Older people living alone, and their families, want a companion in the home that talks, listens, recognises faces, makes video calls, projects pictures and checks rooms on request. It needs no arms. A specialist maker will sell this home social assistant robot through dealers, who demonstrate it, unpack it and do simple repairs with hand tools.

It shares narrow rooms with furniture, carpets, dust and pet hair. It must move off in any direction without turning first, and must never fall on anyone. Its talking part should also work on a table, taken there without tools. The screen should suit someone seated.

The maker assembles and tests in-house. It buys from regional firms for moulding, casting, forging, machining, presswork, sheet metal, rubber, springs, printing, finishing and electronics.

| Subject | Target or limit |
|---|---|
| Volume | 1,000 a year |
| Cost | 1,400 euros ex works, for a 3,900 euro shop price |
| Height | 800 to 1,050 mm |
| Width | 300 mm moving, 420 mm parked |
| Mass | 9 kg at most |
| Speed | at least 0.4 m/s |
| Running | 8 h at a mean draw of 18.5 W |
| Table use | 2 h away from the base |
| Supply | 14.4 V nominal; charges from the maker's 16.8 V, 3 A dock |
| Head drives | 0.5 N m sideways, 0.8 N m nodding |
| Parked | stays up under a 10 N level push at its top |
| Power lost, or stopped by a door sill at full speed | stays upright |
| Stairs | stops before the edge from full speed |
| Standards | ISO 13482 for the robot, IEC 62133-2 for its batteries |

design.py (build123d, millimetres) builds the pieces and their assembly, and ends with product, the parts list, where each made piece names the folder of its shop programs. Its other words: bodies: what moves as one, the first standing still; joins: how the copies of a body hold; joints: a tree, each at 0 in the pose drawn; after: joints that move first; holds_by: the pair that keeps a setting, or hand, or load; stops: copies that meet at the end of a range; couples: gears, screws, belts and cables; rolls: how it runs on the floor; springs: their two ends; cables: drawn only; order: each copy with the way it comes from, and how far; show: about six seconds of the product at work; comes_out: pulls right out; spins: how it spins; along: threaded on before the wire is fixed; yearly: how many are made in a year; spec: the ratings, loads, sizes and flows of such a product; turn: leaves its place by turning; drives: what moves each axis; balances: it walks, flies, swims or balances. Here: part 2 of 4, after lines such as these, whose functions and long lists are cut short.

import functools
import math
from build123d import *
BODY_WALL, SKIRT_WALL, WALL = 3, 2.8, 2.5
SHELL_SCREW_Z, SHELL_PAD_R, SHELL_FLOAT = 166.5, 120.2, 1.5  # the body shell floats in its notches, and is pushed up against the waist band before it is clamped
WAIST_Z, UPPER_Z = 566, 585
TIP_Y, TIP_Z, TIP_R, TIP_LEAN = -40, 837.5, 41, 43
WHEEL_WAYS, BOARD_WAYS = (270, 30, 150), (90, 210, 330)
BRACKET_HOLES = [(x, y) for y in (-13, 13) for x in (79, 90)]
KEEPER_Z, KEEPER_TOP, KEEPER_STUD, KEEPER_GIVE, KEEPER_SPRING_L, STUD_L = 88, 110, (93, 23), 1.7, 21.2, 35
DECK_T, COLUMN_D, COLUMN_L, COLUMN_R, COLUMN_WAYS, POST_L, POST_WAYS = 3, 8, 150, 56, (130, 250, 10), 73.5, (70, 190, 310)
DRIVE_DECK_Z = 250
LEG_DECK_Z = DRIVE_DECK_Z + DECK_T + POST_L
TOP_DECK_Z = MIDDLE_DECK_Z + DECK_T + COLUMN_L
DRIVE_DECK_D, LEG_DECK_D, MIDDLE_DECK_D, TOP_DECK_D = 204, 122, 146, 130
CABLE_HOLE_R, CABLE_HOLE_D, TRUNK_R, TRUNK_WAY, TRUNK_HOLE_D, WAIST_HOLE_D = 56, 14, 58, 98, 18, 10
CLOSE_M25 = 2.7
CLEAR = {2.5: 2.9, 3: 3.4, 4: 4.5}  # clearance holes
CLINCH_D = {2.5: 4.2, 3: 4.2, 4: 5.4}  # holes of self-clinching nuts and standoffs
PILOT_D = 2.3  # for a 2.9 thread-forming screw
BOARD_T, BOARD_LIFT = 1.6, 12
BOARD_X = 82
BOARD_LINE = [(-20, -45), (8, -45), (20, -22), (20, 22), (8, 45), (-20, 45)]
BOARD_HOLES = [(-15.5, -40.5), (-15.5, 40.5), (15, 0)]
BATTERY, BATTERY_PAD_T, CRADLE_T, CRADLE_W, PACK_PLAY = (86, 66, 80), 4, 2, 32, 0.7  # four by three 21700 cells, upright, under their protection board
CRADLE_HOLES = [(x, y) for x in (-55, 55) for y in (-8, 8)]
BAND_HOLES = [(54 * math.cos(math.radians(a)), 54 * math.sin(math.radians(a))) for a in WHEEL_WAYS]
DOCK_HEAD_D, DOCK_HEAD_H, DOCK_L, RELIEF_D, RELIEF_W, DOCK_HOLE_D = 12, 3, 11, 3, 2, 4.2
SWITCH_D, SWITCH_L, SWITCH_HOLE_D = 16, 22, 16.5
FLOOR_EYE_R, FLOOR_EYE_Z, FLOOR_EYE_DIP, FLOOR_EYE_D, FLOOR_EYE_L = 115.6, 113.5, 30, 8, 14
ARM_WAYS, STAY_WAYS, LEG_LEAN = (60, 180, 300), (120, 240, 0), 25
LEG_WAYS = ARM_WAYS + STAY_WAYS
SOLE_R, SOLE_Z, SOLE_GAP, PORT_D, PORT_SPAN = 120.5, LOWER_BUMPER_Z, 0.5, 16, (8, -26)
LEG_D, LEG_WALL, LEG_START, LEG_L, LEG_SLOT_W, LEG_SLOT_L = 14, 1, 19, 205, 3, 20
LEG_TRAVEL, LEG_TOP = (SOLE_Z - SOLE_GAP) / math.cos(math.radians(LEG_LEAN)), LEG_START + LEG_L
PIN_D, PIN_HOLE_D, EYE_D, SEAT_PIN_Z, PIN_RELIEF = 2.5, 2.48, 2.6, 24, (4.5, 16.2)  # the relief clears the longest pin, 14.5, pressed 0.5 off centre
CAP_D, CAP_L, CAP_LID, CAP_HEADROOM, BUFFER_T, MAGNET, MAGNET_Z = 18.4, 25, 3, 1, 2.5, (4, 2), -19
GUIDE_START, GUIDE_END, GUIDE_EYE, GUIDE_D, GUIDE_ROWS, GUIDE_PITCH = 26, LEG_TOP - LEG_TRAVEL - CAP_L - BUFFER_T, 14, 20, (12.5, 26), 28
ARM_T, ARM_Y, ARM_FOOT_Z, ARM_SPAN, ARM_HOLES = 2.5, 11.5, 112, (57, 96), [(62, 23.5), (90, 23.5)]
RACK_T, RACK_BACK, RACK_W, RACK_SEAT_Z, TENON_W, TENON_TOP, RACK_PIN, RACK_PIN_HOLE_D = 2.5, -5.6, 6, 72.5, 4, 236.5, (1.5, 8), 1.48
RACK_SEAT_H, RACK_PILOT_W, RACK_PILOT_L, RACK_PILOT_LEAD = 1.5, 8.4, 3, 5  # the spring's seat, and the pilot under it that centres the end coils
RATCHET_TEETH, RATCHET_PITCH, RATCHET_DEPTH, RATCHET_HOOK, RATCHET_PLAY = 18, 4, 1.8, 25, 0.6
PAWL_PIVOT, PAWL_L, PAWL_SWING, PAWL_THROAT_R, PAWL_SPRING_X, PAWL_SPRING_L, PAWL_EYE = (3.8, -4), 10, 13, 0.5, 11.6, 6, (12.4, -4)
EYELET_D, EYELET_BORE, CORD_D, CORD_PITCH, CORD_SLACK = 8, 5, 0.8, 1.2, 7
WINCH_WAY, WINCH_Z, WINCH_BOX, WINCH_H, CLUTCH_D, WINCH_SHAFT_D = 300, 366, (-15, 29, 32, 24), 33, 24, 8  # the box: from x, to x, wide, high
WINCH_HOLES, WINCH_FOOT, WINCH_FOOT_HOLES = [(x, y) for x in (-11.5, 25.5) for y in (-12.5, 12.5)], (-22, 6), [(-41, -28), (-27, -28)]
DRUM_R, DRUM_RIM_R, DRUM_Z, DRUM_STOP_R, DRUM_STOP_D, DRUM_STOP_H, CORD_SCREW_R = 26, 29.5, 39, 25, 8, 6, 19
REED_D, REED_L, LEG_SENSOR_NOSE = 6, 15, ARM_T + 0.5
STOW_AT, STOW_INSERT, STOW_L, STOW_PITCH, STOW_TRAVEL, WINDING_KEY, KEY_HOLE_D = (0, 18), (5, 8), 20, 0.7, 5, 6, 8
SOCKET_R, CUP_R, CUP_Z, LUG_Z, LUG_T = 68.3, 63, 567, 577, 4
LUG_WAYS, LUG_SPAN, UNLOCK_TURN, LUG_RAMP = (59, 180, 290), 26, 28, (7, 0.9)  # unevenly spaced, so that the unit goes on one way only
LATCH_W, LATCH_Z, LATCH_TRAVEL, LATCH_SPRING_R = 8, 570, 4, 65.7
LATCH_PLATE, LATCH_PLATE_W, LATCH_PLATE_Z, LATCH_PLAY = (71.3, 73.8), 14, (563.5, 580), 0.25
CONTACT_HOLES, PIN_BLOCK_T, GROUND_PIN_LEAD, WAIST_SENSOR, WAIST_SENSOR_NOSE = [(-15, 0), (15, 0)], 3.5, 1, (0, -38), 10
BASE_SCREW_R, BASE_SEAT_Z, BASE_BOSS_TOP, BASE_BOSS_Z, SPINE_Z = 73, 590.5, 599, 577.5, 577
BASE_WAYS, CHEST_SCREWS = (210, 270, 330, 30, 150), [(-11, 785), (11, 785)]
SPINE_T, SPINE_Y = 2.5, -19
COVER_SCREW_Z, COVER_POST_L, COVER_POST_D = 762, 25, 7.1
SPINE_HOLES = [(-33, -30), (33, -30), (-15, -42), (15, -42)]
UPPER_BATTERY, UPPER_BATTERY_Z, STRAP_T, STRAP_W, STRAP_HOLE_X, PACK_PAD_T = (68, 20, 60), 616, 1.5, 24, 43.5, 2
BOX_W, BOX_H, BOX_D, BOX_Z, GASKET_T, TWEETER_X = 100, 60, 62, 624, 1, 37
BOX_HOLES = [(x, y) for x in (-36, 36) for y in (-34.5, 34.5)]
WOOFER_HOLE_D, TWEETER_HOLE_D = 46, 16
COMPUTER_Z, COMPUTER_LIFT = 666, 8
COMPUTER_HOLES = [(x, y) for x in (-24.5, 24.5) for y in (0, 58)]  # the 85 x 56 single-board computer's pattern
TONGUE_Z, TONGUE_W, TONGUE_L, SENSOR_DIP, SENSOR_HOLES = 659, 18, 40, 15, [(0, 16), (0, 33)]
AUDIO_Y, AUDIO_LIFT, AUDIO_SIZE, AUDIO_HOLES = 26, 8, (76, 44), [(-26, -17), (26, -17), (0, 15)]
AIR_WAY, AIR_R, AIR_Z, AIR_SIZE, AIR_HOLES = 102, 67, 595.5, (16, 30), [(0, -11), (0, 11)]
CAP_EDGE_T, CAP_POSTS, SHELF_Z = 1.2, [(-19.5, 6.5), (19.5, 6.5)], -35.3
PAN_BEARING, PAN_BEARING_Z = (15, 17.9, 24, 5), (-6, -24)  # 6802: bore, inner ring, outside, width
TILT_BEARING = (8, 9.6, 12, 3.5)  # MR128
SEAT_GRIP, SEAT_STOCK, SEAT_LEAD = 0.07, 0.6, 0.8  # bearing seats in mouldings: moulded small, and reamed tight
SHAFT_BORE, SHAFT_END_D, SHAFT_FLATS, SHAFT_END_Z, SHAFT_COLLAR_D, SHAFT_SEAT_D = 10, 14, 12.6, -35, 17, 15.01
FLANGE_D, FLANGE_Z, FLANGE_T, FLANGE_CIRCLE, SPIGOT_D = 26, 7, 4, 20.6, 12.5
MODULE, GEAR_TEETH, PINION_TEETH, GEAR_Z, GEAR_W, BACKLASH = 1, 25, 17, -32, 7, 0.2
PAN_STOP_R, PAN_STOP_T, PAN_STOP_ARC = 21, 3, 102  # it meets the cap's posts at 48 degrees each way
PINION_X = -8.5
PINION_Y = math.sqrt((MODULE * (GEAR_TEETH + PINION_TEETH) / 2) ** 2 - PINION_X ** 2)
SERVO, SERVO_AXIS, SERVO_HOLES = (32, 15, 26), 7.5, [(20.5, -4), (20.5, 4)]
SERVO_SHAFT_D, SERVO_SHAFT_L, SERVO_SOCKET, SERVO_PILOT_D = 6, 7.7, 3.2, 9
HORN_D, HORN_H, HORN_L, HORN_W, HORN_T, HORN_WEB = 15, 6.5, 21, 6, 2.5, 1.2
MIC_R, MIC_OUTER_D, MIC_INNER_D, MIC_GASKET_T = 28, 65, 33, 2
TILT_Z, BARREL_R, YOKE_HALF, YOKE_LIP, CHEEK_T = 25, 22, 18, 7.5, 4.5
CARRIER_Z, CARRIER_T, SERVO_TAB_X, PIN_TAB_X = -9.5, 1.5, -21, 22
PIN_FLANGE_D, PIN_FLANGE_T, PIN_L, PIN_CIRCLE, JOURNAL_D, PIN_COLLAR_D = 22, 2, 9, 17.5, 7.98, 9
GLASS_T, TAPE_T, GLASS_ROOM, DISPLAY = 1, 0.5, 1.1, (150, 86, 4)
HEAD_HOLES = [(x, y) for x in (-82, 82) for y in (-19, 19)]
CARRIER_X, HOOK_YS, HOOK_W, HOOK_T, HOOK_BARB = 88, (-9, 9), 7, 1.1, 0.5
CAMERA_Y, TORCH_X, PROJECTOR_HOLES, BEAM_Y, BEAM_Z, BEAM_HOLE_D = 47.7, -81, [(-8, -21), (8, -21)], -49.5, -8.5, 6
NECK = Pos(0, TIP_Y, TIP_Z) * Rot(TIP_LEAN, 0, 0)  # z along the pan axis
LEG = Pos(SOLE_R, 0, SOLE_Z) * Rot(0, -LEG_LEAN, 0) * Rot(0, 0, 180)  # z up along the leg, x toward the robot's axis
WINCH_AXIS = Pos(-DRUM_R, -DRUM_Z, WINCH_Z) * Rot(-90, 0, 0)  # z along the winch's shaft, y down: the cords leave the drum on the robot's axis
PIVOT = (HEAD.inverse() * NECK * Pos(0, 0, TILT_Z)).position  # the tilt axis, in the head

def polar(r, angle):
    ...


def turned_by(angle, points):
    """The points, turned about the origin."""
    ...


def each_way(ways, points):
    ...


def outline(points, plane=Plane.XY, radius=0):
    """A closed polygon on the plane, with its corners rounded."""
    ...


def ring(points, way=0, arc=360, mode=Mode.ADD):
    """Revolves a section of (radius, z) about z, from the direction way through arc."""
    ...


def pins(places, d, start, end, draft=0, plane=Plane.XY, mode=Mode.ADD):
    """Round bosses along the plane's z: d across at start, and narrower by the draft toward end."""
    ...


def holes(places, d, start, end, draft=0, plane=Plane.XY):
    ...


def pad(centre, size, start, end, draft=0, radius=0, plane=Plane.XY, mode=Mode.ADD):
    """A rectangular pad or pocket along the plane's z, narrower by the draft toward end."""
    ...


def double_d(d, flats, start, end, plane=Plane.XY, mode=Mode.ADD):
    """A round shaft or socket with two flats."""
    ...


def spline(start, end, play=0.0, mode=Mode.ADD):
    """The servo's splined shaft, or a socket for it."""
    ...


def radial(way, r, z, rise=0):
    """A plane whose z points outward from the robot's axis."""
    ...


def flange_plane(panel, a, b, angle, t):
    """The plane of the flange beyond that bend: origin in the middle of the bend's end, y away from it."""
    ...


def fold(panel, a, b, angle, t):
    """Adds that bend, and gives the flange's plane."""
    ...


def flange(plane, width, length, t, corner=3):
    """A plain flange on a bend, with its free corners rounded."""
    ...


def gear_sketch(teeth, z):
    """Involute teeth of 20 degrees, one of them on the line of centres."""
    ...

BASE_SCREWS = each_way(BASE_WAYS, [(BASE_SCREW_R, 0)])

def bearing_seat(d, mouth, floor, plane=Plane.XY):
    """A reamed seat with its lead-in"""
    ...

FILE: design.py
# ---------------------------------------------------------------- Frame
LOWER_POSTS, UPPER_POSTS, COLUMNS = (each_way(ways, [(COLUMN_R, 0)]) for ways in (BOARD_WAYS, POST_WAYS, COLUMN_WAYS))
CABLE_HOLES = each_way(WHEEL_WAYS, [(CABLE_HOLE_R, 0)])
STANDOFFS = each_way(BOARD_WAYS, [(BOARD_X + x, y) for x, y in BOARD_HOLES])
CRADLE_SCREWS = turned_by(COLUMN_WAYS[1] - 90, CRADLE_HOLES)
ARM_SCREWS = each_way(ARM_WAYS, ARM_HOLES) + each_way(STAY_WAYS, [(x, -y) for x, y in ARM_HOLES])
WINCH_FEET = turned_by(WINCH_WAY, WINCH_FOOT_HOLES)
COLUMN_THREAD, COLUMN_DRILL, TRUNK_HOLE, WAIST_CABLE_HOLE = 12, 15, polar(TRUNK_R, TRUNK_WAY), (0, 37.5)


def up_leg(x, height):
    """How far up a leg its line x reaches that height."""
    run, rise = polar(1, 90 - LEG_LEAN)
    return (height - SOLE_Z + x * run) / rise


def leg_radius(x, height):
    """How far from the robot's axis a leg's line x passes that height."""
    return (LEG * Pos(x, 0, up_leg(x, height))).position.X


def make_drive_deck():
    under, over, cap = DRIVE_DECK_Z, DRIVE_DECK_Z + DECK_T, CAP_D / 2 + 1.2
    far, near, tail = leg_radius(-cap, under), leg_radius(cap, over), leg_radius(PAWL_PIVOT[0] + PAWL_EYE[0] + 4.5, over)
    with BuildPart() as deck:
        pins([(0, 0)], DRIVE_DECK_D, 0, DECK_T)
        with BuildSketch() as windows:  # for each leg's cap, and for its pawl's tail and cord
            with PolarLocations((far + near) / 2, len(LEG_WAYS)):
                SlotOverall(far - near, 2 * cap)
            with PolarLocations((far + tail) / 2 - 2, len(LEG_WAYS)):
                SlotOverall(far - tail - 4, 9)
        extrude(windows.sketch, DECK_T, mode=Mode.SUBTRACT)
        holes(LOWER_POSTS + each_way(WHEEL_WAYS, BRACKET_HOLES) + ARM_SCREWS, CLEAR[4], 0, DECK_T)
        holes(STANDOFFS, CLINCH_D[3], 0, DECK_T)
        holes(CABLE_HOLES, CABLE_HOLE_D, 0, DECK_T)
    return deck.part


def make_leg_deck():
    """The six racks bear on it, and it carries the winch."""
    far, near = leg_radius(RACK_BACK + RACK_W - TENON_W, LEG_DECK_Z), leg_radius(RACK_BACK + RACK_W, LEG_DECK_Z + DECK_T)
    with BuildPart() as deck:
        pins([(0, 0)], LEG_DECK_D, 0, DECK_T)
        with BuildSketch() as mortises:
            with PolarLocations((far + near) / 2, len(LEG_WAYS)):
                RectangleRounded(far - near + 0.3, RACK_T + 0.5, 0.3)
        extrude(mortises.sketch, DECK_T, mode=Mode.SUBTRACT)
        holes(LOWER_POSTS + UPPER_POSTS + WINCH_FEET, CLEAR[4], 0, DECK_T)
        holes([(0, 0)], EYELET_D + 0.1, 0, DECK_T)
    return deck.part


def make_middle_deck():
    with BuildPart() as deck:
        pins([(0, 0)], MIDDLE_DECK_D, 0, DECK_T)
        holes(UPPER_POSTS + COLUMNS, CLEAR[4], 0, DECK_T)
        holes(CRADLE_SCREWS, CLEAR[3], 0, DECK_T)
        holes([TRUNK_HOLE], TRUNK_HOLE_D, 0, DECK_T)
    return deck.part


def make_top_deck():
    with BuildPart() as deck:
        with BuildSketch():
            Circle(TOP_DECK_D / 2)
            with Locations((0, LATCH_SPRING_R - 2)):
                RectangleRounded(10, 8.2, 2)
        extrude(amount=DECK_T)
        holes(COLUMNS, CLEAR[4], 0, DECK_T)
        holes(BAND_HOLES + CONTACT_HOLES, CLINCH_D[3], 0, DECK_T)
        holes([WAIST_CABLE_HOLE], WAIST_HOLE_D, 0, DECK_T)
        holes([WAIST_SENSOR], REED_D + 0.1, 0, DECK_T)
    return deck.part


def pillar(length):
    """A rod, tapped M4 at both ends."""
    r, point = COLUMN_D / 2, COLUMN_DRILL + 1
    end = [(0, point), (1.65, COLUMN_DRILL), (1.65, COLUMN_THREAD), (2, COLUMN_THREAD), (2, 0), (r, 0)]
    with BuildPart() as rod:
        ring(end + [(x, length - z) for x, z in reversed(end)])
    return rod.part


def make_column():
    return pillar(COLUMN_L)


def make_post():
    return pillar(POST_L)


CRADLE_H = BATTERY_PAD_T + BATTERY[2] + CRADLE_T


def make_battery_cradle():
    t, half, lip = CRADLE_T, CRADLE_W / 2, 15
    x, y = (size / 2 + PACK_PLAY - t for size in BATTERY[:2])
    rise = CRADLE_H - 4 * t
    with BuildPart() as cradle:
        extrude(outline([(x, -half), (x, half), (lip, y), (-lip, y), (-x, half), (-x, -half), (-lip, -y), (lip, -y)]), t)
        for side in (-1, 1):
            flange(fold(Plane.XY, (side * lip, side * y), (-side * lip, side * y), 90, t), 2 * lip, 12, t)
            wall = fold(Plane.XY, (side * x, -side * half), (side * x, side * half), 90, t)
            flange(wall, CRADLE_W, rise, t, 0)
            flange(fold(wall, (half, rise), (-half, rise), -90, t), CRADLE_W, 13, t)
        holes(CRADLE_HOLES, CLINCH_D[3], rise, rise + 4 * t)
    return cradle.part


def make_battery_pad():
    with BuildPart() as foam:
        pad((0, 0), (60, 40), 0, 1.5 * BATTERY_PAD_T, radius=4)
    return foam.part


def pack(size, radius):
    with BuildPart() as cells:
        Box(*size, align=(Align.CENTER, Align.CENTER, Align.MIN))
        fillet(cells.edges(), radius)
    return cells.part


def contact_profile():
    r = DOCK_HEAD_D / 2
    return [(1.5, -DOCK_L), (2, 0.5 - DOCK_L), (2, 0), (r, 0), (r, DOCK_HEAD_H - 1), (r - 1, DOCK_HEAD_H)]


def make_dock_contact():
    with BuildPart() as contact:
        ring([(0, -DOCK_L), *contact_profile(), (0, DOCK_HEAD_H)])
        ring([(RELIEF_D / 2, -RELIEF_W), (3, -RELIEF_W), (3, 0), (RELIEF_D / 2, 0)], mode=Mode.SUBTRACT)
    return contact.part


def make_switch():
    r = SWITCH_D / 2
    with BuildPart() as switch:
        ring([(0, 4 - SWITCH_L), (r, 4 - SWITCH_L), (r, 0), (r + 1, 0), (r + 1, 0.8), (r, 1.5), (r - 1.5, 1.5), (r - 1.5, 5), (0, 5)])
        for x in (-3, 3):
            pad((x, 0), (0.8, 2.8), 4 - SWITCH_L, -SWITCH_L)
    return switch.part


def make_floor_sensor():
    with BuildPart() as sensor:
        pins([(0, 0)], FLOOR_EYE_D, -FLOOR_EYE_L, 0)
        holes([(0, 0)], FLOOR_EYE_D - 1, 0, -0.2)
    return sensor.part


# ---------------------------------------------------------------- Legs
# A spring in each leg drives it out, and a pawl in its cap locks it on a fixed rack wherever its own foot lands.
# A cord on each pawl's tail holds the pawl open and draws the leg in; the six cords wind on one drum, which a clutch lets go.
def beside_leg(points):
    """Points of (x, z) in the leg's frame, as they lie on an upright panel beside it."""
    return [(p.X, p.Z) for p in ((LEG * Pos(x, 0, z)).position for x, z in points)]


ARM_PANEL, STAY_PANEL = Plane.XZ.offset(-ARM_Y - ARM_T), Plane.XZ.offset(ARM_Y)
GUIDE_BORE, GUIDE_MIDDLE, LEG_SENSOR_Z = LEG_D + 0.3, (GUIDE_START + GUIDE_END) / 2, LEG_TOP - LEG_TRAVEL + MAGNET_Z
GUIDE_HOLES = [(x, GUIDE_MIDDLE + side * GUIDE_PITCH / 2) for x in GUIDE_ROWS for side in (-1, 1)]


def guide_plate(panel, side, outer_edge):
    """The plate beside a leg, with its flange under the drive deck; side is 1 on the leg's -y side."""
    t, (near, far) = ARM_T, ARM_SPAN
    top = [(x, DRIVE_DECK_Z - 2 * t) for x in (far, near)]
    extrude(outline([*outer_edge, *top, (65, 158), (77, 131)], panel), t)
    flange(fold(panel, *top, -90 * side, t), far - near, 14, t)
    holes(beside_leg(GUIDE_HOLES), 3.2, 0, t, plane=panel)
    holes(beside_leg([(0, LEG_SENSOR_Z)]), REED_D + 0.1, 0, t, plane=panel)
    holes([(x, side * y) for x, y in ARM_HOLES], CLINCH_D[4], DRIVE_DECK_Z, DRIVE_DECK_Z - t)


def make_leg_arm():
    """It carries a leg's guide; the keeper hangs on its foot, and the shells are screwed to its tab."""
    t = ARM_T
    foot, tab = [(KEEPER_STUD[0] + x, ARM_FOOT_Z + 2 * t) for x in (-7, 7)], [(SHELL_PAD_R - 2 * t, SHELL_SCREW_Z + z) for z in (-9, 9)]
    with BuildPart() as arm:
        guide_plate(ARM_PANEL, 1, [*foot, *tab])
        flange(fold(ARM_PANEL, *foot, -90, t), 14, 13, t)
        flange(fold(ARM_PANEL, *tab, 90, t), 18, 17, t)
        holes([(0, 0)], CLINCH_D[4], 0, -t, plane=radial(0, SHELL_PAD_R, SHELL_SCREW_Z))
        holes([KEEPER_STUD], 3, ARM_FOOT_Z, ARM_FOOT_Z + t)
    return arm.part


def make_leg_stay():
    """It carries the guide of a leg on the other side of a wheel."""
    with BuildPart() as stay:
        guide_plate(STAY_PANEL, -1, [(90, 129), (103, 140)])
    return stay.part


def make_leg_guide():
    """Alike at both ends, so that it fits a stay, and turned over an arm. Two grooves in each eye clear the ends of the leg's pin."""
    across, start, end, bore, (near, far) = Plane.XZ, GUIDE_START, GUIDE_END, GUIDE_BORE / 2, GUIDE_ROWS
    with BuildPart() as guide:
        for z in (start, end - GUIDE_EYE):
            pins([(0, 0)], GUIDE_D, z, z + GUIDE_EYE)
        extrude(outline([(8, start + 1), (far + 4, start + 2), (far + 4, end - 2), (8, end - 1)], across), 1.5, both=True)
        for x in GUIDE_ROWS:
            pad((x, GUIDE_MIDDLE), (2.2, GUIDE_PITCH), 0, 0.5 - ARM_Y, 1, plane=across)
        for _, z in GUIDE_HOLES[:2]:
            pad(((near + far) / 2, z), (far - near, 2.2), 0, 0.5 - ARM_Y, 1, plane=across)
        pins(GUIDE_HOLES, 7.4, 0, -ARM_Y, 1, across)
        holes(GUIDE_HOLES, PILOT_D + 0.15, -ARM_Y, 1.5, 0.6, across)
        ring([(0, start), (bore + 0.5, start), (bore, start + 0.5), (bore, end - 0.5), (bore + 0.5, end), (0, end)], 90, mode=Mode.SUBTRACT)
        pad((0, 0), PIN_RELIEF, start, end, radius=1, mode=Mode.SUBTRACT)
    return guide.part


LEG_PINS = [(0, SEAT_PIN_Z - LEG_START), (PAWL_PIVOT[0], LEG_L + PAWL_PIVOT[1])]  # the spring's seat, and the pawl's pivot


def make_leg():
    with BuildPart() as leg:
        pins([(0, 0)], LEG_D, 0, LEG_L)
        holes([(0, 0)], LEG_D - 2 * LEG_WALL, 0, LEG_L)
        with BuildSketch(Plane.YZ):
            with Locations((0, LEG_L)):
                SlotOverall(2 * LEG_SLOT_L, LEG_SLOT_W, rotation=90)
        extrude(amount=LEG_D, mode=Mode.SUBTRACT)
        holes(LEG_PINS, PIN_HOLE_D, -LEG_D, LEG_D, plane=Plane.XZ)
    return leg.part


def make_foot():
    """Its flat sole closes the notch in the lower bumper, and its slot keys it on the spring's seat pin."""
    plug, end = LEG_D / 2 - LEG_WALL + 0.5, SEAT_PIN_Z + 1
    with BuildPart() as foot:
        ring([(0, -4), (LEG_D / 2 - 0.3, -4), (LEG_D / 2, LEG_START), (plug, LEG_START), (plug - 0.1, end - 1), (plug - 0.8, end), (0, end)], 90)
        holes([(0, 0)], 6.4, end, 6, 1)
        pad((0, 0), (PIN_D + 0.2, LEG_D), end, SEAT_PIN_Z - PIN_D / 2 - 0.25, 1, mode=Mode.SUBTRACT)
        split(bisect_by=Plane(LEG.inverse() * Pos(0, 0, SOLE_Z)), keep=Keep.TOP)
    return foot.part

RACK_X, PAWL_SEAT = RACK_BACK + RACK_W / 2, -PAWL_SPRING_L  # the rack's middle; the top of the pawl's tail, under the leg's upper end
HOOK_SLOPE = math.tan(math.radians(RATCHET_HOOK))


def cap_moulding():
    """A thimble on the leg's upper end, which rides on the rack; its ear is the seat of the pawl's spring, and its peg the pawl's stop. The lid's bevel clears the leg deck."""
    with BuildPart() as cap:
        pins([(0, 0)], CAP_D, 0, -CAP_L, 0.5)
        with BuildSketch() as lid:
            Circle(CAP_D / 2)
            SlotCenterPoint((PAWL_SPRING_X / 2, 0), (0, 0), 6.4)
        extrude(lid.sketch, CAP_LID)
        split(bisect_by=Plane((LEG * Pos(0, 0, LEG_TOP)).inverse() * Pos(0, 0, LEG_DECK_Z - CAP_HEADROOM)), keep=Keep.BOTTOM)
        holes([(0, 0)], LEG_D + 0.1, 0, -CAP_L, -0.5)
        pad((LEG_D / 2, 0), (6, RACK_T + 0.3), 0, -CAP_L, -1, mode=Mode.SUBTRACT)
        pad((RACK_X, 0), (RACK_W + 0.4, RACK_T + 0.3), 0, CAP_LID, -8, mode=Mode.SUBTRACT)
        pins([(PAWL_SPRING_X, 0)], 3.4, 0, PAWL_SEAT / 2, 1)
    return cap.part


def make_leg_cap():
    with BuildPart() as cap:
        add(cap_moulding())
        holes([PAWL_PIVOT], PIN_D, -CAP_D, CAP_D, plane=Plane.XZ)
        holes([(0, MAGNET_Z)], MAGNET[0] + 0.1, -CAP_D, CAP_D, plane=Plane.XZ)  # the magnet goes on the side of the leg's sensor
    return cap.part


TENON_X = RACK_BACK + RACK_W - TENON_W / 2
RACK_PIN_AT = (TENON_X, up_leg(TENON_X, LEG_DECK_Z + DECK_T + RACK_PIN[0] / 2))  # it lies on the leg deck


def make_rack():
    """Its lower shoulder is the spring's seat, and its tang the stop of the stowed leg; the upper one bears under the leg deck. The teeth are hooked, so that the load draws the pawl in."""
    crest, root, shoulder, tang, end = RACK_BACK + RACK_W, RACK_BACK + RACK_W - RATCHET_DEPTH, -RACK_BACK, 3, SEAT_PIN_Z + PIN_D / 2
    first, drop = LEG_TOP - LEG_TRAVEL + PAWL_PIVOT[1] - PAWL_L + RATCHET_PLAY, RATCHET_DEPTH * HOOK_SLOPE
    teeth = [point for z in (first + RATCHET_PITCH * k for k in range(RATCHET_TEETH)) for point in ((crest, z - RATCHET_PITCH), (root, z), (crest, z - drop))]
    pilot, pilot_end = RACK_PILOT_W / 2, RACK_SEAT_Z - RACK_PILOT_L
    flank = [(tang - 1, end), (tang, end + 1), (tang, pilot_end - RACK_PILOT_LEAD), (pilot, pilot_end), (pilot, RACK_SEAT_Z), (shoulder, RACK_SEAT_Z)]
    lower = [*[(-x, z) for x, z in flank[::-1]], *flank, *[(x, RACK_SEAT_Z + RACK_SEAT_H) for x in (shoulder, crest)]]
    cheek = crest - TENON_W
    tenon = [(crest, TENON_TOP - 0.8), (crest - 0.8, TENON_TOP), (cheek + 0.8, TENON_TOP), (cheek, TENON_TOP - 0.8), *[(x, up_leg(x, LEG_DECK_Z)) for x in (cheek, RACK_BACK)]]
    with BuildPart() as rack:
        extrude(outline([*lower, *teeth, *tenon], radius=0.15), RACK_T)
        holes([RACK_PIN_AT], RACK_PIN_HOLE_D, 0, RACK_T)
    return rack.part


def make_pawl():
    """About its pivot, as the taut cord holds it: open, with the tail's spigot against the cap's peg."""
    tip, throat = RACK_BACK + RACK_W - RATCHET_DEPTH - PAWL_PIVOT[0], -2.6
    spring, seat, end = PAWL_SPRING_X - PAWL_PIVOT[0], PAWL_SEAT - PAWL_PIVOT[1], PAWL_EYE[0] + 2.2
    hook = [(-1, 2.8), (throat, 1.2), (throat, -PAWL_L - (throat - tip) * HOOK_SLOPE), (tip, -PAWL_L), (-3.1, -PAWL_L - 4.4), (-0.2, -PAWL_L - 4.4), (2, -PAWL_L)]
    spigot = [(spring + 1.2, seat), (spring + 1.2, seat - PAWL_SEAT / 2), (spring - 1.2, seat - PAWL_SEAT / 2), (spring - 1.2, seat)]
    tail = [(6, seat - 4.5), (end, seat - 4.5), (end, seat), *spigot, (4.4, seat), (2.8, 1.4), (1.2, 2.9)]
    swung = turned_by(PAWL_SWING, hook)
    with BuildPart() as pawl:
        with BuildSketch() as plate:
            add(outline(swung + tail))
            fillet(plate.vertices().sort_by_distance(swung[2])[1:], 0.15)
            fillet(plate.vertices().sort_by_distance(swung[2])[0], PAWL_THROAT_R)  # the hook's root
        extrude(amount=RACK_T)
        holes([(0, 0)], EYE_D, 0, RACK_T)
        holes([PAWL_EYE], 2 * CORD_D, 0, RACK_T)
    return pawl.part


def make_eyelet():
    r, bore = EYELET_D / 2, EYELET_BORE / 2
    with BuildPart() as eyelet:
        ring([(bore, -1), (r + 1, -1), (r + 1, 0), (r, 0), (r, DECK_T + 1), (bore, DECK_T + 1)])
        fillet([edge for edge in eyelet.edges().filter_by(GeomType.CIRCLE) if edge.radius < r - 1], 1.2)
    return eyelet.part


def reed(nose):
    """A reed sensor, whose nose stands so far beyond its flange."""
    r = REED_D / 2
    with BuildPart() as barrel:
        ring([(0, nose - REED_L), (r, nose - REED_L), (r, -1), (r + 1.5, -1), (r + 1.5, 0), (r, 0), (r, nose), (0, nose)])
    return barrel.part


def make_leg_sensor():
    return reed(LEG_SENSOR_NOSE)


DRUM_GROOVE, BRACKET_FACE = len(LEG_WAYS) * CORD_PITCH, WINCH_BOX[3] + DECK_T
DRUM_TOP, DRIVE_PIN, WINCH_SHAFT_TOP = DRUM_Z + DRUM_GROOVE / 2 + 2, (3, 16), DRUM_Z + 4
DRUM_SEAT, DRUM_HUB_TOP = WINCH_SHAFT_TOP + 2, WINCH_SHAFT_TOP + 11
WINCH_TURN, DRUM_TURN = (math.degrees(cord / DRUM_R) for cord in (LEG_TRAVEL, LEG_TRAVEL + CORD_SLACK))  # to the legs' stops, and on to the drum's own, which slackens the cords
CORD_ENDS = [-DRUM_TURN - 10 - 22 * k for k in range(3)]
CORD_SCREWS, CORD_LANES = each_way(CORD_ENDS, [(CORD_SCREW_R, 0)]), [DRUM_Z - DRUM_GROOVE / 2 + CORD_PITCH * (k + 0.5) for k in range(len(LEG_WAYS))]
WINCH_PANEL = Plane(WINCH_AXIS).offset(WINCH_BOX[3])


def make_winch_bracket():
    """The winch hangs on it by its output face; the stow screw enters the hole under the clutch."""
    t, (near, far, wide, _) = DECK_T, WINCH_BOX
    foot = [(x, WINCH_Z - LEG_DECK_Z - DECK_T - 2 * t) for x in WINCH_FOOT[::-1]]
    with BuildPart() as bracket:
        extrude(outline([*foot, (WINCH_FOOT[0], 12), (near - 2, -wide / 2 - 2), (far + 2, -wide / 2 - 2), (far + 2, wide / 2 + 2)], WINCH_PANEL), t)
        flange(fold(WINCH_PANEL, *foot, -90, t), WINCH_FOOT[1] - WINCH_FOOT[0], 18, t)
        holes([(0, 0)], CLUTCH_D + 0.3, 0, t, plane=WINCH_PANEL)
        holes([*WINCH_HOLES, (DRUM_STOP_R, 0)], CLEAR[3], 0, t, plane=WINCH_PANEL)
        holes([STOW_AT], CLEAR[4], 0, t, plane=WINCH_PANEL)
        holes(WINCH_FOOT_HOLES, CLINCH_D[4], LEG_DECK_Z + DECK_T, LEG_DECK_Z + DECK_T + t)
    return bracket.part


def make_winch():
    near, far, wide, high = WINCH_BOX
    with BuildPart() as case:
        pad(((near + far) / 2, 0), (far - near, wide), 0, high, radius=3)
        pins([(0, high / 2)], high - 1, far, far + 20, plane=Plane.YZ)
        pins([(0, 0)], CLUTCH_D, high, WINCH_H)
        holes([(0, 0)], WINCH_SHAFT_D + 0.06, WINCH_H, high - 8)
        holes([*WINCH_HOLES, (DRUM_STOP_R, 0)], 3, high, high - 6)
    return case.part


def make_winch_shaft():
    d, length = DRIVE_PIN
    with BuildPart() as shaft:
        pins([(0, 0)], WINCH_SHAFT_D, WINCH_BOX[3] - 8, WINCH_SHAFT_TOP)
        pins([(0, WINCH_H + 1 + d / 2)], d, -length / 2, length / 2, plane=Plane.YZ)
        holes([(0, 0)], 3, WINCH_SHAFT_TOP, WINCH_SHAFT_TOP - 5)
    return shaft.part


def make_drum_stop():
    with BuildPart() as rubber:
        pins([(0, 0)], DRUM_STOP_D, 0, DRUM_STOP_H)
        pins([(0, 0)], 3, 0, -8)
    return rubber.part


def drum_grooves():
    """The drum's section between its rims: a vee for each cord."""
    apex = DRUM_R - CORD_D / math.sqrt(2)
    vees = [point for z in CORD_LANES for point in ((apex + CORD_PITCH / 2, z - CORD_PITCH / 2), (apex, z))]
    return [(DRUM_RIM_R, DRUM_Z - DRUM_GROOVE / 2 - 0.3), *vees, (apex + CORD_PITCH / 2, DRUM_Z + DRUM_GROOVE / 2), (DRUM_RIM_R, DRUM_Z + DRUM_GROOVE / 2 + 0.3)]


def make_drum():
    """Less than one turn pays a leg out. The cords come in pairs through notches in the rim, and are clamped under screws with the stow screw in and their legs held home.
    A hex key in its hub winds the legs in without current; the stow screw, turned into the winch's bracket, then keeps them in."""
    (d, length), web, under, bore = DRIVE_PIN, DRUM_TOP - 2, WINCH_H + 0.5, DRUM_R - 2.5
    lug = -DRUM_TURN - math.degrees(math.asin((DRUM_STOP_D / 2 + 1.2) / DRUM_STOP_R))
    with BuildPart() as drum:
        ring([(0, DRUM_TOP), (DRUM_RIM_R, DRUM_TOP), *drum_grooves()[::-1], (DRUM_RIM_R, under), (bore, under), (bore - 0.1, web), (0, web)])
        pins([(0, 0)], WINCH_SHAFT_D + 4.4, DRUM_TOP, DRUM_HUB_TOP, 1)
        pins([(0, 0)], WINCH_SHAFT_D + 4.4, web, under, 1)
        pad((0, 0), (length + 4, d + 4.4), web, under, 1, 2)
        pins(CORD_SCREWS, 6.2, web, under, 1)
        pins([STOW_AT], 9.5, web, under, 1)
        pad((0, bore - 1), (4, 4), web, under, 1)
        pad((DRUM_STOP_R + 1.5, 0), (5.6, 2.6), under, BRACKET_FACE + 2.4, 0.6, plane=Plane.XY.rotated((0, 0, lug)))
        holes([(0, 0)], WINCH_SHAFT_D + 0.05, WINCH_SHAFT_TOP, under, -0.6)
        pad((0, 0), (length + 0.4, d + 0.1), under, WINCH_H + 1.1 + d, mode=Mode.SUBTRACT)
        holes([(0, 0)], CLEAR[3], WINCH_SHAFT_TOP, DRUM_SEAT)
        with BuildSketch(Plane.XY.offset(DRUM_SEAT)) as socket:
            RegularPolygon(WINDING_KEY / 2 + 0.05, 6, major_radius=False)
        extrude(socket.sketch, DRUM_HUB_TOP - DRUM_SEAT, taper=-0.6, mode=Mode.SUBTRACT)
        holes(CORD_SCREWS, PILOT_D + 0.15, DRUM_TOP, under, 0.6)
        holes([STOW_AT], STOW_INSERT[0], DRUM_TOP, DRUM_TOP - STOW_INSERT[1])  # the insert is moulded in
        holes([STOW_AT], CLEAR[4], DRUM_TOP - STOW_INSERT[1], under, -1)
        for way in CORD_ENDS:
            pad((DRUM_R + 3.2, 0), (6, 3 * CORD_D), DRUM_TOP, DRUM_Z + DRUM_GROOVE / 2, plane=Plane.XY.rotated((0, 0, way)), mode=Mode.SUBTRACT)
    return drum.part


# ---------------------------------------------------------------- Waist coupling
AIR_SCREWS = turned_by(AIR_WAY, [(AIR_R + x, y) for x, y in AIR_HOLES])
CONTACT_SIZE, CONTACT_EARS, WAIST_MAGNET_Z = (22, 8), 37, CUP_Z + 1.5


def base_windows():
    """The windows over the bayonet's lugs, and the ramps that draw the unit down tight."""
    low, high, (run, drop) = LUG_Z + LUG_T, UPPER_Z + WALL, LUG_RAMP
    with BuildPart() as windows:
        for way in LUG_WAYS:
            ring([(CUP_R - 0.3, low), (SOCKET_R + 0.3, low), (SOCKET_R + 0.5, high), (CUP_R - 0.5, high)], way - 1, LUG_SPAN + 2)
            extrude(outline([(-0.5, low - drop), (run, low), (-0.6, low)], Plane.YZ.rotated((0, 0, way)).offset(CUP_R + 0.1)), SOCKET_R - CUP_R - 0.2)
    return windows.part


def make_upper_base():
    floor, top, lug_top = CUP_Z + WALL, UPPER_Z + WALL, LUG_Z + LUG_T
    with BuildPart() as base:
        ring([(0, CUP_Z), (CUP_R - 1.3, CUP_Z), (CUP_R - 0.3, CUP_Z + 1), (CUP_R, UPPER_Z), (79.1, UPPER_Z), (79, top), (CUP_R - WALL, top), (CUP_R - WALL - 0.35, floor), (0, floor)])
        for way in LUG_WAYS:
            ring([(CUP_R - 1, LUG_Z + 0.7), (SOCKET_R - 1, LUG_Z + 0.7), (SOCKET_R - 0.2, LUG_Z + 1.5), (SOCKET_R - 0.2, lug_top), (CUP_R - 1, lug_top)], way, LUG_SPAN)
        add(base_windows(), mode=Mode.SUBTRACT)
        pins(BASE_SCREWS, 10, top, BASE_SEAT_Z, 2)
        holes(BASE_SCREWS, 6.4, UPPER_Z, BASE_SEAT_Z - 2, 1)
        holes(BASE_SCREWS, 3.2, BASE_SEAT_Z - 2, BASE_SEAT_Z)
        for places, foot, z in ((SPINE_HOLES, floor, SPINE_Z), (CONTACT_HOLES, floor, BASE_BOSS_Z), (AIR_SCREWS, top, AIR_Z)):
            pins(places, 6.2, foot, z, 1)
            holes(places, PILOT_D + 0.1, z, foot - 0.6, 0.5)
        pins([WAIST_SENSOR], MAGNET[0] + 3, floor, floor + 1, 1)
        holes([WAIST_SENSOR], MAGNET[0] + 0.1, WAIST_MAGNET_Z, floor + 1)
        pad((0, 0), (CONTACT_SIZE[0] + 0.4, CONTACT_SIZE[1] + 0.4), CUP_Z, floor, radius=1, mode=Mode.SUBTRACT)
    return base.part


def make_latch():
    """The bolt springs up behind a lug; its thumb piece stands out of the band."""
    bolt = [(CUP_R + 0.8, LATCH_Z), (82, LATCH_Z), (82, LATCH_Z + 4), (SOCKET_R - 0.3, LATCH_Z + 4), (SOCKET_R - 0.3, LUG_Z + 2.5), (SOCKET_R - 1.3, LUG_Z + 3.5), (CUP_R + 0.8, LUG_Z + 3.5)]
    (near, far), (low, high) = LATCH_PLATE, LATCH_PLATE_Z
    plate = [(side * (LATCH_PLATE_W / 2 - (z - TOP_DECK_Z - DECK_T) * math.tan(math.radians(0.5))), z) for side, z in ((-1, low), (1, low), (1, high + 1), (-1, high + 1))]
    with BuildPart() as latch:
        extrude(outline(bolt, Plane.XZ), LATCH_W / 2, both=True, taper=0.6)
        extrude(outline([(near, low), (far, low), (far, high), (near, high)], Plane.XZ), LATCH_PLATE_W / 2, both=True, taper=0.6)
        extrude(outline(plate, Plane.YZ), 90, mode=Mode.INTERSECT)  # the plate's edges follow the rails' draft
        pins([(LATCH_SPRING_R, 0)], 2.8, LATCH_Z + 0.1, LATCH_Z - 3)
    return latch.part


def make_waist_sensor():
    """The upper base's magnet closes it only at the end of the bayonet's turn; until then the waist's power pin is dead."""
    return reed(WAIST_SENSOR_NOSE)


def make_pin_block():
    """The middle pin is ground: it is longer, and sprung further, so that it meets its pad first."""
    high = CUP_Z - TOP_DECK_Z - DECK_T
    with BuildPart() as block:
        pad((0, 0), (CONTACT_EARS, CONTACT_SIZE[1]), 0, PIN_BLOCK_T, radius=2)
        pad((0, 0), CONTACT_SIZE, PIN_BLOCK_T, high - 2, radius=1)
        pins([(4 * k - 8, 0) for k in range(5)], 1.5, high - 2, high)
        pins([(0, 0)], 1.5, high, high + GROUND_PIN_LEAD)
        holes(CONTACT_HOLES, CLEAR[2.5], 0, PIN_BLOCK_T)
    return block.part


def make_pad_block():
    ears = BASE_BOSS_Z - CUP_Z
    with BuildPart() as block:
        pad((0, 0), CONTACT_SIZE, 0, ears, radius=1)
        pad((0, 0), (CONTACT_EARS, CONTACT_SIZE[1]), ears, ears + BOARD_T, radius=2)
        holes(CONTACT_HOLES, 3.2, ears, ears + BOARD_T)
        holes([(0, 0)], 3, 0, GROUND_PIN_LEAD)
    return block.part


# ---------------------------------------------------------------- Inside the upper unit
WEB = Plane.XZ.offset(-SPINE_Y - SPINE_T)  # the spine's back face; z toward the front
TONGUE_BEND = (WEB, (TONGUE_W / 2, TONGUE_Z), (-TONGUE_W / 2, TONGUE_Z), SENSOR_DIP, SPINE_T)  # it leans forward, so that the depth sensor sees the floor from 0.6 m on
TONGUE = flange_plane(*TONGUE_BEND).offset(SPINE_T).location
BOX = Pos(0, SPINE_Y + SPINE_T + GASKET_T, BOX_Z) * Rot(-90, 0, 0)
AUDIO = Pos(0, AUDIO_Y, BOX_Z + BOX_H / 2 + AUDIO_LIFT)  # on top of the speaker box, where a hand reaches its plugs
COMPUTER = Pos(0, SPINE_Y + COMPUTER_LIFT, COMPUTER_Z) * Rot(-90, 0, 180)
STRAP = Pos(0, SPINE_Y, UPPER_BATTERY_Z) * Rot(90, 0, 0)
STRAP_HOLES, STRAP_DEPTH = [(-STRAP_HOLE_X, 0), (STRAP_HOLE_X, 0)], UPPER_BATTERY[1] + PACK_PAD_T
PAN_SERVO = Pos(PINION_X, PINION_Y, SHELF_Z - SPINE_T)


def make_spine():
    t, lean, half = SPINE_T, math.radians(TIP_LEAN), 17.5
    corner = (SPINE_Y - TIP_Y + SHELF_Z * math.sin(lean)) / math.cos(lean)  # where web and shelf meet, along the shelf
    setback = 2 * t * math.tan(math.radians(90 - TIP_LEAN) / 2)
    low, high, start = SPINE_Z + 2 * t, (NECK * Pos(0, corner, SHELF_Z)).position.Z - setback, corner + setback
    side = [(42, low), (54, 594), (54, 654), (41, 695), (30, 728), (half, 752), (half, high)]
    shelf_side = [(half, start), (23.5, 2.5), (26.5, 8), (26, 19), (18, 29), (7, 32.5)]
    shelf = Plane(NECK).offset(SHELF_Z - t)
    with BuildPart() as spine:
        extrude(outline(side + [(-x, z) for x, z in reversed(side)], WEB), t)
        foot = fold(WEB, (-42, low), (42, low), 90, t)
        extrude(outline([(-42, 0), (42, 0), (40, 15), (21, 28), (-21, 28), (-40, 15)], foot), t)
        fold(WEB, (half, high), (-half, high), TIP_LEAN - 90, t)
        extrude(outline(shelf_side + [(-x, y) for x, y in reversed(shelf_side)], shelf), t)
        pad((0, high - 4), (11, 12), 0, t, radius=2, plane=WEB, mode=Mode.SUBTRACT)  # cable way through the bend
        pad((0, 0), (11, 2 * t + 8), -t, t, radius=2, plane=shelf, mode=Mode.SUBTRACT)
        with BuildSketch(WEB) as lance:
            with Locations((0, TONGUE_Z)):
                Rectangle(TONGUE_W + 2 * t, TONGUE_L + 2 * t, align=(Align.CENTER, Align.MIN))
                with GridLocations(TONGUE_W + t, 0, 2, 1):
                    SlotCenterToCenter(t, t, rotation=90)
        extrude(lance.sketch, t, mode=Mode.SUBTRACT)
        tongue = fold(*TONGUE_BEND)
        flange(tongue, TONGUE_W, TONGUE_L, t)
        holes(SENSOR_HOLES, CLEAR[2.5], 0, t, plane=tongue)
        holes(SPINE_HOLES, 3.2, SPINE_Z, SPINE_Z + t)
        holes([(x, BOX_Z + y) for x, y in BOX_HOLES] + [(x, UPPER_BATTERY_Z) for x, _ in STRAP_HOLES] + [(x, COMPUTER_Z + y) for x, y in COMPUTER_HOLES], CLINCH_D[3], 0, t, plane=WEB)
        holes([(0, COVER_SCREW_Z)], COVER_POST_D, 0, t, plane=WEB)
        holes(CHEST_SCREWS, 3.2, 0, t, plane=WEB)
        holes(CAP_POSTS, 3.2, 0, t, plane=shelf)
        holes([(PINION_X, PINION_Y)], SERVO_PILOT_D + 0.2, 0, t, plane=shelf)
        holes([(PINION_X + x, PINION_Y + y) for x, y in SERVO_HOLES], CLEAR[2.5], 0, t, plane=shelf)
    return spine.part


def make_battery_strap():
    t, half, lip = STRAP_T, STRAP_W / 2, 9
    x, y, drop = UPPER_BATTERY[0] / 2 + PACK_PLAY - t, UPPER_BATTERY[2] / 2 + PACK_PLAY - t, STRAP_DEPTH - 3 * t
    face = Plane.XY.offset(STRAP_DEPTH)
    with BuildPart() as strap:
        extrude(outline([(x, -half), (x, half), (lip, y), (-lip, y), (-x, half), (-x, -half), (-lip, -y), (lip, -y)], face), t)
        for side in (-1, 1):
            flange(fold(face, (side * lip, side * y), (-side * lip, side * y), -90, t), 2 * lip, 9, t)
            wall = fold(face, (side * x, -side * half), (side * x, side * half), -90, t)
            flange(wall, STRAP_W, drop, t, 0)
            flange(fold(wall, (half, drop), (-half, drop), 90, t), STRAP_W, 10.5, t)
        holes(STRAP_HOLES, CLEAR[3], 0, t)
    return strap.part


def make_pack_pad():
    with BuildPart() as foam:
        pad((0, 0), (50, 42), 0, 1.5 * PACK_PAD_T, radius=4)
    return foam.part


BOX_WIRE_HOLE = (16, -BOX_H / 2)
BOX_TOP = Plane(BOX.inverse() * AUDIO)  # the audio board's underside, in the box


def make_speaker_box():
    with BuildPart() as box:
        pad((0, 0), (BOX_W, BOX_H), 0, BOX_D, 1, 7)
        for x, y in BOX_HOLES:
            pad((x, y * 0.95), (11, 13), 0, WALL, radius=3)
        pins(BOX_HOLES, 7, 0, -GASKET_T)
        pins(AUDIO_HOLES, 6.2, 0, -AUDIO_LIFT - 2, -0.6, BOX_TOP)
        holes(AUDIO_HOLES, PILOT_D + 0.1, 0, -AUDIO_LIFT - 0.5, 0.6, BOX_TOP)
        pad((0, 0), (BOX_W - 2 * WALL, BOX_H - 2 * WALL), 0, BOX_D - WALL, 1, 7 - WALL, mode=Mode.SUBTRACT)
        holes(BOX_HOLES, CLEAR[3], -GASKET_T, WALL)
        holes([(0, 0)], WOOFER_HOLE_D, BOX_D, BOX_D - WALL)
        holes([(-TWEETER_X, 0), (TWEETER_X, 0)], TWEETER_HOLE_D, BOX_D, BOX_D - WALL)
        pad(BOX_WIRE_HOLE, (8, 10), 0, 8, 2, mode=Mode.SUBTRACT)  # the leads' notch; the sealant that shuts it is left out
    return box.part


def make_box_gasket():
    with BuildPart() as gasket:
        pad((0, 0), (BOX_W + 1, BOX_H + 1), 0, 1.5 * GASKET_T, radius=7.5)
        pad((0, 0), (BOX_W - 6, BOX_H - 6), 0, 1.5 * GASKET_T, radius=4, mode=Mode.SUBTRACT)
    return gasket.part


def make_woofer():
    with BuildPart() as woofer:
        r = WOOFER_HOLE_D / 2 - 0.3
        ring([(0, -28), (16, -28), (16, -15), (r, -4), (r, 0), (26, 0), (26, 2), (21, 2), (8, -6), (0, -3)])
    return woofer.part


def make_tweeter():
    with BuildPart() as tweeter:
        r = TWEETER_HOLE_D / 2 - 0.2
        ring([(0, -8), (r, -8), (r, 0), (10, 0), (10, 2), (6.5, 2), (6.5, 0.5), (3, 2), (0, 2.3)])
    return tweeter.part


def make_computer():
    with BuildPart() as board:
        pad((0, 39), (56, 85), 0, BOARD_T, radius=3)
        pad((0, 29), (26, 26), BOARD_T, 4)
        for x in range(-12, 13, 4):
            pad((x, 29), (1.2, 26), 4, 11)
        for centre, size in (((0, 72), (40, 12)), ((0, 3), (34, 6)), ((22, 29), (6, 40))):
            pad(centre, size, BOARD_T, 8)
        holes(COMPUTER_HOLES, CLOSE_M25, 0, BOARD_T)
    return board.part


SENSOR_SIZE, SENSOR_Y = (16, 30, 11), 24.5


def make_depth_sensor():
    with BuildPart() as sensor:
        pad((0, SENSOR_Y), SENSOR_SIZE[:2], 0, SENSOR_SIZE[2], radius=5)
        holes([(0, SENSOR_Y + y) for y in (-7, 7)], 8, SENSOR_SIZE[2], SENSOR_SIZE[2] - 0.6)
        holes(SENSOR_HOLES, 2.5, 0, 5)
    return sensor.part


# ---------------------------------------------------------------- Circuit boards
def bare_board(shape, screws):
    with BuildPart() as board:
        extrude(shape, BOARD_T)
        holes(screws, 3.2, 0, BOARD_T)
    return board.part


def oblong(size):
    x, y = size[0] / 2, size[1] / 2
    return outline([(-x, -y), (x, -y), (x, y), (-x, y)], radius=2)


def make_base_board():
    """The outline of the power, driver and balance boards."""
    return bare_board(outline(BOARD_LINE, radius=2), BOARD_HOLES)


def make_audio_board():
    return bare_board(oblong(AUDIO_SIZE), AUDIO_HOLES)


def make_air_board():
    return bare_board(oblong(AIR_SIZE), AIR_HOLES)


MICROPHONES = [polar(MIC_R, 60 * k) for k in range(6)]


def mic_outline():
    with BuildSketch() as sketch:
        Circle(MIC_OUTER_D / 2)
        Circle(MIC_INNER_D / 2, mode=Mode.SUBTRACT)
        with Locations([(x, -y) for x, y in CAP_POSTS]):
            Circle(5.6, mode=Mode.SUBTRACT)
    return sketch.sketch


def make_microphone_ring():
    with BuildPart() as board:
        extrude(mic_outline(), BOARD_T)
        holes(MICROPHONES, 0.5, 0, BOARD_T)
    return board.part


def make_microphone_gasket():
    with BuildPart() as gasket:
        extrude(mic_outline(), MIC_GASKET_T)
        holes(MICROPHONES, 3, 0, MIC_GASKET_T)
    return gasket.part


# ---------------------------------------------------------------- Pan and tilt
FLANGE_HOLES = [polar(FLANGE_CIRCLE / 2, 45 + 90 * k) for k in range(4)]
CLIP_D, CLIP_T, CLIP_GROOVE = 13.4, 1, 1.1  # DIN 471, for a 14 mm shaft
FLATS_END, SHAFT_TOP = PAN_BEARING_Z[1] + 0.2, FLANGE_Z + FLANGE_T + 2


def shaft_profile():
    """From the gear's end up to the flange, and over it to the spigot."""
    seat, end, collar, rim, spigot = (d / 2 for d in (SHAFT_SEAT_D, SHAFT_END_D, SHAFT_COLLAR_D, FLANGE_D, SPIGOT_D))
    shoulder, face = PAN_BEARING_Z[0] + PAN_BEARING[3], FLANGE_Z + FLANGE_T
    return [(end - 0.4, SHAFT_END_Z), (end, SHAFT_END_Z + 0.4), (end, FLATS_END + 0.1), (seat, FLATS_END + 1), (seat, shoulder), (collar, shoulder), (collar, FLANGE_Z), (rim, FLANGE_Z),
            (rim, face), (spigot, face), (spigot, SHAFT_TOP - 0.4), (spigot - 0.4, SHAFT_TOP)]


def make_pan_shaft():
    with BuildPart() as shaft:
        ring([(SHAFT_BORE / 2, SHAFT_END_Z), *shaft_profile(), (SHAFT_BORE / 2, SHAFT_TOP)], 90)
        ring([(CLIP_D / 2, GEAR_Z - CLIP_GROOVE), (SHAFT_END_D, GEAR_Z - CLIP_GROOVE), (SHAFT_END_D, GEAR_Z), (CLIP_D / 2, GEAR_Z)], 90, mode=Mode.SUBTRACT)
        for side in (-1, 1):
            pad((side * (SHAFT_FLATS / 2 + 2), 0), (4, SHAFT_END_D), SHAFT_END_Z, FLATS_END, mode=Mode.SUBTRACT)
        holes(FLANGE_HOLES, 2.5, FLANGE_Z + FLANGE_T, FLANGE_Z)
    return shaft.part


def make_pan_gear():
    """Its sector is the pan's hard stop, so that a hand can't wind up the cables."""
    top = GEAR_Z + GEAR_W
    with BuildPart() as gear:
        extrude(gear_sketch(GEAR_TEETH, GEAR_Z), GEAR_W)
        pins([(0, 0)], 17.6, top, PAN_BEARING_Z[1])
        ring([(9, top - PAN_STOP_T), (PAN_STOP_R, top - PAN_STOP_T), (PAN_STOP_R, top), (9, top)], 270 - PAN_STOP_ARC / 2, PAN_STOP_ARC)
        double_d(SHAFT_END_D + 0.1, SHAFT_FLATS + 0.1, GEAR_Z, PAN_BEARING_Z[1], mode=Mode.SUBTRACT)
    return gear.part


PINION_SEAT = SHELF_Z - SPINE_T + SERVO_SHAFT_L  # the servo shaft's tip


def make_pan_pinion():
    with BuildPart() as pinion:
        extrude(gear_sketch(PINION_TEETH, GEAR_Z), GEAR_W)
        pins([(0, 0)], 11, GEAR_Z, PINION_SEAT - SERVO_SOCKET)
        spline(PINION_SEAT - SERVO_SOCKET, PINION_SEAT, 0.03, Mode.SUBTRACT)
        holes([(0, 0)], 3.2, PINION_SEAT, PINION_SEAT + HORN_WEB)
        holes([(0, 0)], 8.5, GEAR_Z + GEAR_W, PINION_SEAT + HORN_WEB, 2)
    return pinion.part


def make_circlip():
    with BuildPart() as clip:
        ring([(CLIP_D / 2, 0), (9, 0), (9, CLIP_T), (CLIP_D / 2, CLIP_T)], 105, 330)
    return clip.part


def make_servo():
    with BuildPart() as case:
        pad((SERVO[0] / 2 - SERVO_AXIS, 0), SERVO[:2], 0, -SERVO[2], radius=2.5)
        pins([(0, 0)], SERVO_PILOT_D, 0, 1.5)
        holes([(0, 0)], SERVO_SHAFT_D + 0.06, 1.5, -6)
        holes(SERVO_HOLES, 2.5, 0, -6)
    return case.part

def make_servo_shaft():
    with BuildPart() as shaft:
        pins([(0, 0)], SERVO_SHAFT_D, -6, SERVO_SHAFT_L - SERVO_SOCKET)
        spline(SERVO_SHAFT_L - SERVO_SOCKET, SERVO_SHAFT_L)
        holes([(0, 0)], 3, SERVO_SHAFT_L, 0)
    return shaft.part


def horn_body(play=0.0, hub=HORN_H):
    """The outside of the two-armed servo horn, or its pocket."""
    with BuildPart() as horn:
        with BuildSketch():
            SlotOverall(HORN_L + play, HORN_W + play)
        extrude(amount=HORN_T)
        pins([(0, 0)], HORN_D + play, 0, hub)
    return horn.part


def make_servo_horn():
    """A servo saver: a sprung cam between its spline and its arms gives way to a finger under the head. Its inside is not drawn"""
    with BuildPart() as horn:
        add(horn_body())
        spline(0, SERVO_SOCKET, 0.03, Mode.SUBTRACT)
        holes([(0, 0)], 3.2, SERVO_SOCKET, SERVO_SOCKET + HORN_WEB)
        holes([(0, 0)], 6.5, SERVO_SOCKET + HORN_WEB, HORN_H)
    return horn.part


TILT_AXIS = Pos(0, 0, TILT_Z) * Plane.YZ.location  # z along the tilt axis, in the neck


def yoke_moulding():
    """A barrel about the tilt axis, which closes the head's opening at every angle, between two cheeks."""
    seat, inner, edge = FLANGE_Z + FLANGE_T, YOKE_HALF - CHEEK_T, TILT_Z - YOKE_LIP
    side, lip = Plane(TILT_AXIS), math.sqrt(BARREL_R ** 2 - YOKE_LIP ** 2)
    with BuildPart() as trough:
        pad((0, 0), (2 * inner + 0.5, 60), TILT_Z + 12, seat + WALL, 0.6)
        with BuildSketch(side) as bowl:
            Circle(BARREL_R - 2.8)
            with Locations((0, -YOKE_LIP)):
                Rectangle(60, 30, align=(Align.CENTER, Align.MIN))
        extrude(bowl.sketch, YOKE_HALF, both=True, mode=Mode.INTERSECT)
    with BuildPart() as yoke:
        with BuildSketch(side) as cheek:
            with BuildLine():
                ThreePointArc((-lip, -YOKE_LIP), (0, -BARREL_R), (lip, -YOKE_LIP))
                Line((lip, -YOKE_LIP), polar(11, 39))
                ThreePointArc(polar(11, 39), (0, 11), polar(11, 141))
                Line(polar(11, 141), (-lip, -YOKE_LIP))
            make_face()
        extrude(cheek.sketch, YOKE_HALF, both=True)
        add(trough.part, mode=Mode.SUBTRACT)
        pad((0, 0), (2 * inner + 0.2, FLANGE_D + 0.9), 0, seat, 0.8, mode=Mode.SUBTRACT)
        holes([(0, 0)], SPIGOT_D + 0.15, seat, edge)
        holes(FLANGE_HOLES, CLOSE_M25, seat, edge)
        add(TILT_AXIS * Pos(0, 0, -YOKE_HALF) * horn_body(0.1, CHEEK_T + 1), mode=Mode.SUBTRACT)
        holes([(0, 0)], TILT_BEARING[2] - SEAT_STOCK, YOKE_HALF, YOKE_HALF - TILT_BEARING[3], plane=side)
        holes([(0, 0)], 10.6, 0, YOKE_HALF, plane=side)
    return yoke.part


def make_tilt_yoke():
    with BuildPart() as yoke:
        add(yoke_moulding())
        bearing_seat(TILT_BEARING[2], YOKE_HALF, YOKE_HALF - TILT_BEARING[3], Plane(TILT_AXIS))
    return yoke.part


PIN_HOLES = [(-PIN_CIRCLE / 2, 0), (PIN_CIRCLE / 2, 0)]
PIVOT_AXIS = Pos(0, PIVOT.Y, PIVOT.Z) * Plane.YZ.location  # z along the tilt axis, in the head
CARRIER_HOLE = (0, 8.6)


def pin_profile():
    """The collar keeps the bearing in the yoke."""
    r, collar, step = JOURNAL_D / 2, PIN_COLLAR_D / 2, YOKE_HALF + 0.4 - PIN_TAB_X - CARRIER_T
    return [(r - 0.5, -PIN_L), (r, 0.5 - PIN_L), (r, step), (collar, step), (collar, 0), (PIN_FLANGE_D / 2, 0), (PIN_FLANGE_D / 2, PIN_FLANGE_T)]


def make_tilt_pin():
    with BuildPart() as pin:
        ring([(0, -PIN_L), *pin_profile(), (0, PIN_FLANGE_T)])
        holes(PIN_HOLES, CLOSE_M25, 0, PIN_FLANGE_T)
    return pin.part


def make_head_carrier():
    t, plate, side = CARRIER_T, Plane.XY.offset(CARRIER_Z), Plane(PIVOT_AXIS)
    reach = CARRIER_Z - t - PIVOT.Z
    tabs = [(-1, SERVO_TAB_X + t, PIVOT.Y + 8.5, 35, reach + 8.5), (1, PIN_TAB_X - t, PIVOT.Y, 26, reach + 7.5)]  # side, root x, middle y, width, length
    with BuildPart() as carrier:
        extrude(outline([(CARRIER_X, -24), (CARRIER_X, 24), (60, 41), (-60, 41), (-CARRIER_X, 24), (-CARRIER_X, -24), (-50, -27), (50, -27)], plate, 4), t)
        flange(fold(plate, (-46, -27), (46, -27), -90, t), 92, 6.5, t)  # stiffening lip
        for way, x, y, width, length in tabs:
            with BuildSketch(plate) as lance:
                with Locations((x + way * (length + 6) / 2, y)):
                    Rectangle(length + 6, width + 4)
                with Locations((x, y)), GridLocations(0, width + 2, 1, 2):
                    SlotCenterToCenter(2, 2)
            extrude(lance.sketch, t, mode=Mode.SUBTRACT)
            flange(fold(plate, (x, y - way * width / 2), (x, y + way * width / 2), -90, t), width, length, t, 4)
        holes([(0, 0)], SERVO_PILOT_D + 0.2, SERVO_TAB_X, SERVO_TAB_X - t, plane=side)
        holes(SERVO_HOLES, CLEAR[2.5], SERVO_TAB_X, SERVO_TAB_X - t, plane=side)
        holes([(0, 0)], PIN_COLLAR_D + 0.2, PIN_TAB_X, PIN_TAB_X + t, plane=side)
        holes(PIN_HOLES, CLINCH_D[2.5], PIN_TAB_X, PIN_TAB_X + t, plane=side)
        holes([CARRIER_HOLE], 28, 0, t, plane=plate)
        holes(HEAD_HOLES, 3.2, 0, t, plane=plate)
        holes(PROJECTOR_HOLES, CLEAR[2.5], 0, t, plane=plate)
        holes([(TORCH_X, 0)], 5.1, 0, t, plane=plate)
    return carrier.part


def make_display():
    with BuildPart() as display:
        pad((0, 0), DISPLAY[:2], -GLASS_T, -GLASS_T - DISPLAY[2], radius=1.5)
    return display.part


def make_camera():
    with BuildPart() as camera:
        pad((0, 0), (16, 7.6), 0, -4, radius=1)
        pins([(0, 0)], 4.2, 0, 1.2)
    return camera.part


def make_projector():
    """It throws its light down past the chin, onto the floor or table ahead; its tail lies on the carrier."""
    face, top = CARRIER_Z + CARRIER_T, BEAM_Z + 3
    with BuildPart() as engine:
        pad((0, BEAM_Y + 9.5), (28, 19), top, BEAM_Z - 3, radius=3)
        pad((0, -25), (22, 15), top, face, radius=2)
        holes([(0, BEAM_Z)], 4, -BEAM_Y, -BEAM_Y - 0.5, plane=Plane.XZ)
        holes(PROJECTOR_HOLES, 2.5, face, top)
    return engine.part


def make_torch():
    with BuildPart() as led:
        ring([(0, 0), (2.9, 0), (2.9, 1), (2.5, 1), (2.5, 6.1), (1.8, 7.9), (0, 8.6)])
        pad((0, 0), (3, 0.5), 0, -4)
    return led.part


# ---------------------------------------------------------------- Standard parts
SCREW_HEADS = {"ISO4762": {2.5: (4.5, 2.5, 2), 3: (5.5, 3, 2.5), 4: (7, 4, 3)}, "ISO7380": {2.5: (4.7, 1.4, 1.5), 3: (5.7, 1.65, 2), 4: (7.6, 2.2, 2.5)}, "ISO7045": {3: (5.6, 2.4, 0)}, "TAPPING": {2.9: (5.5, 2.4, 0)}}  # head across, high, key
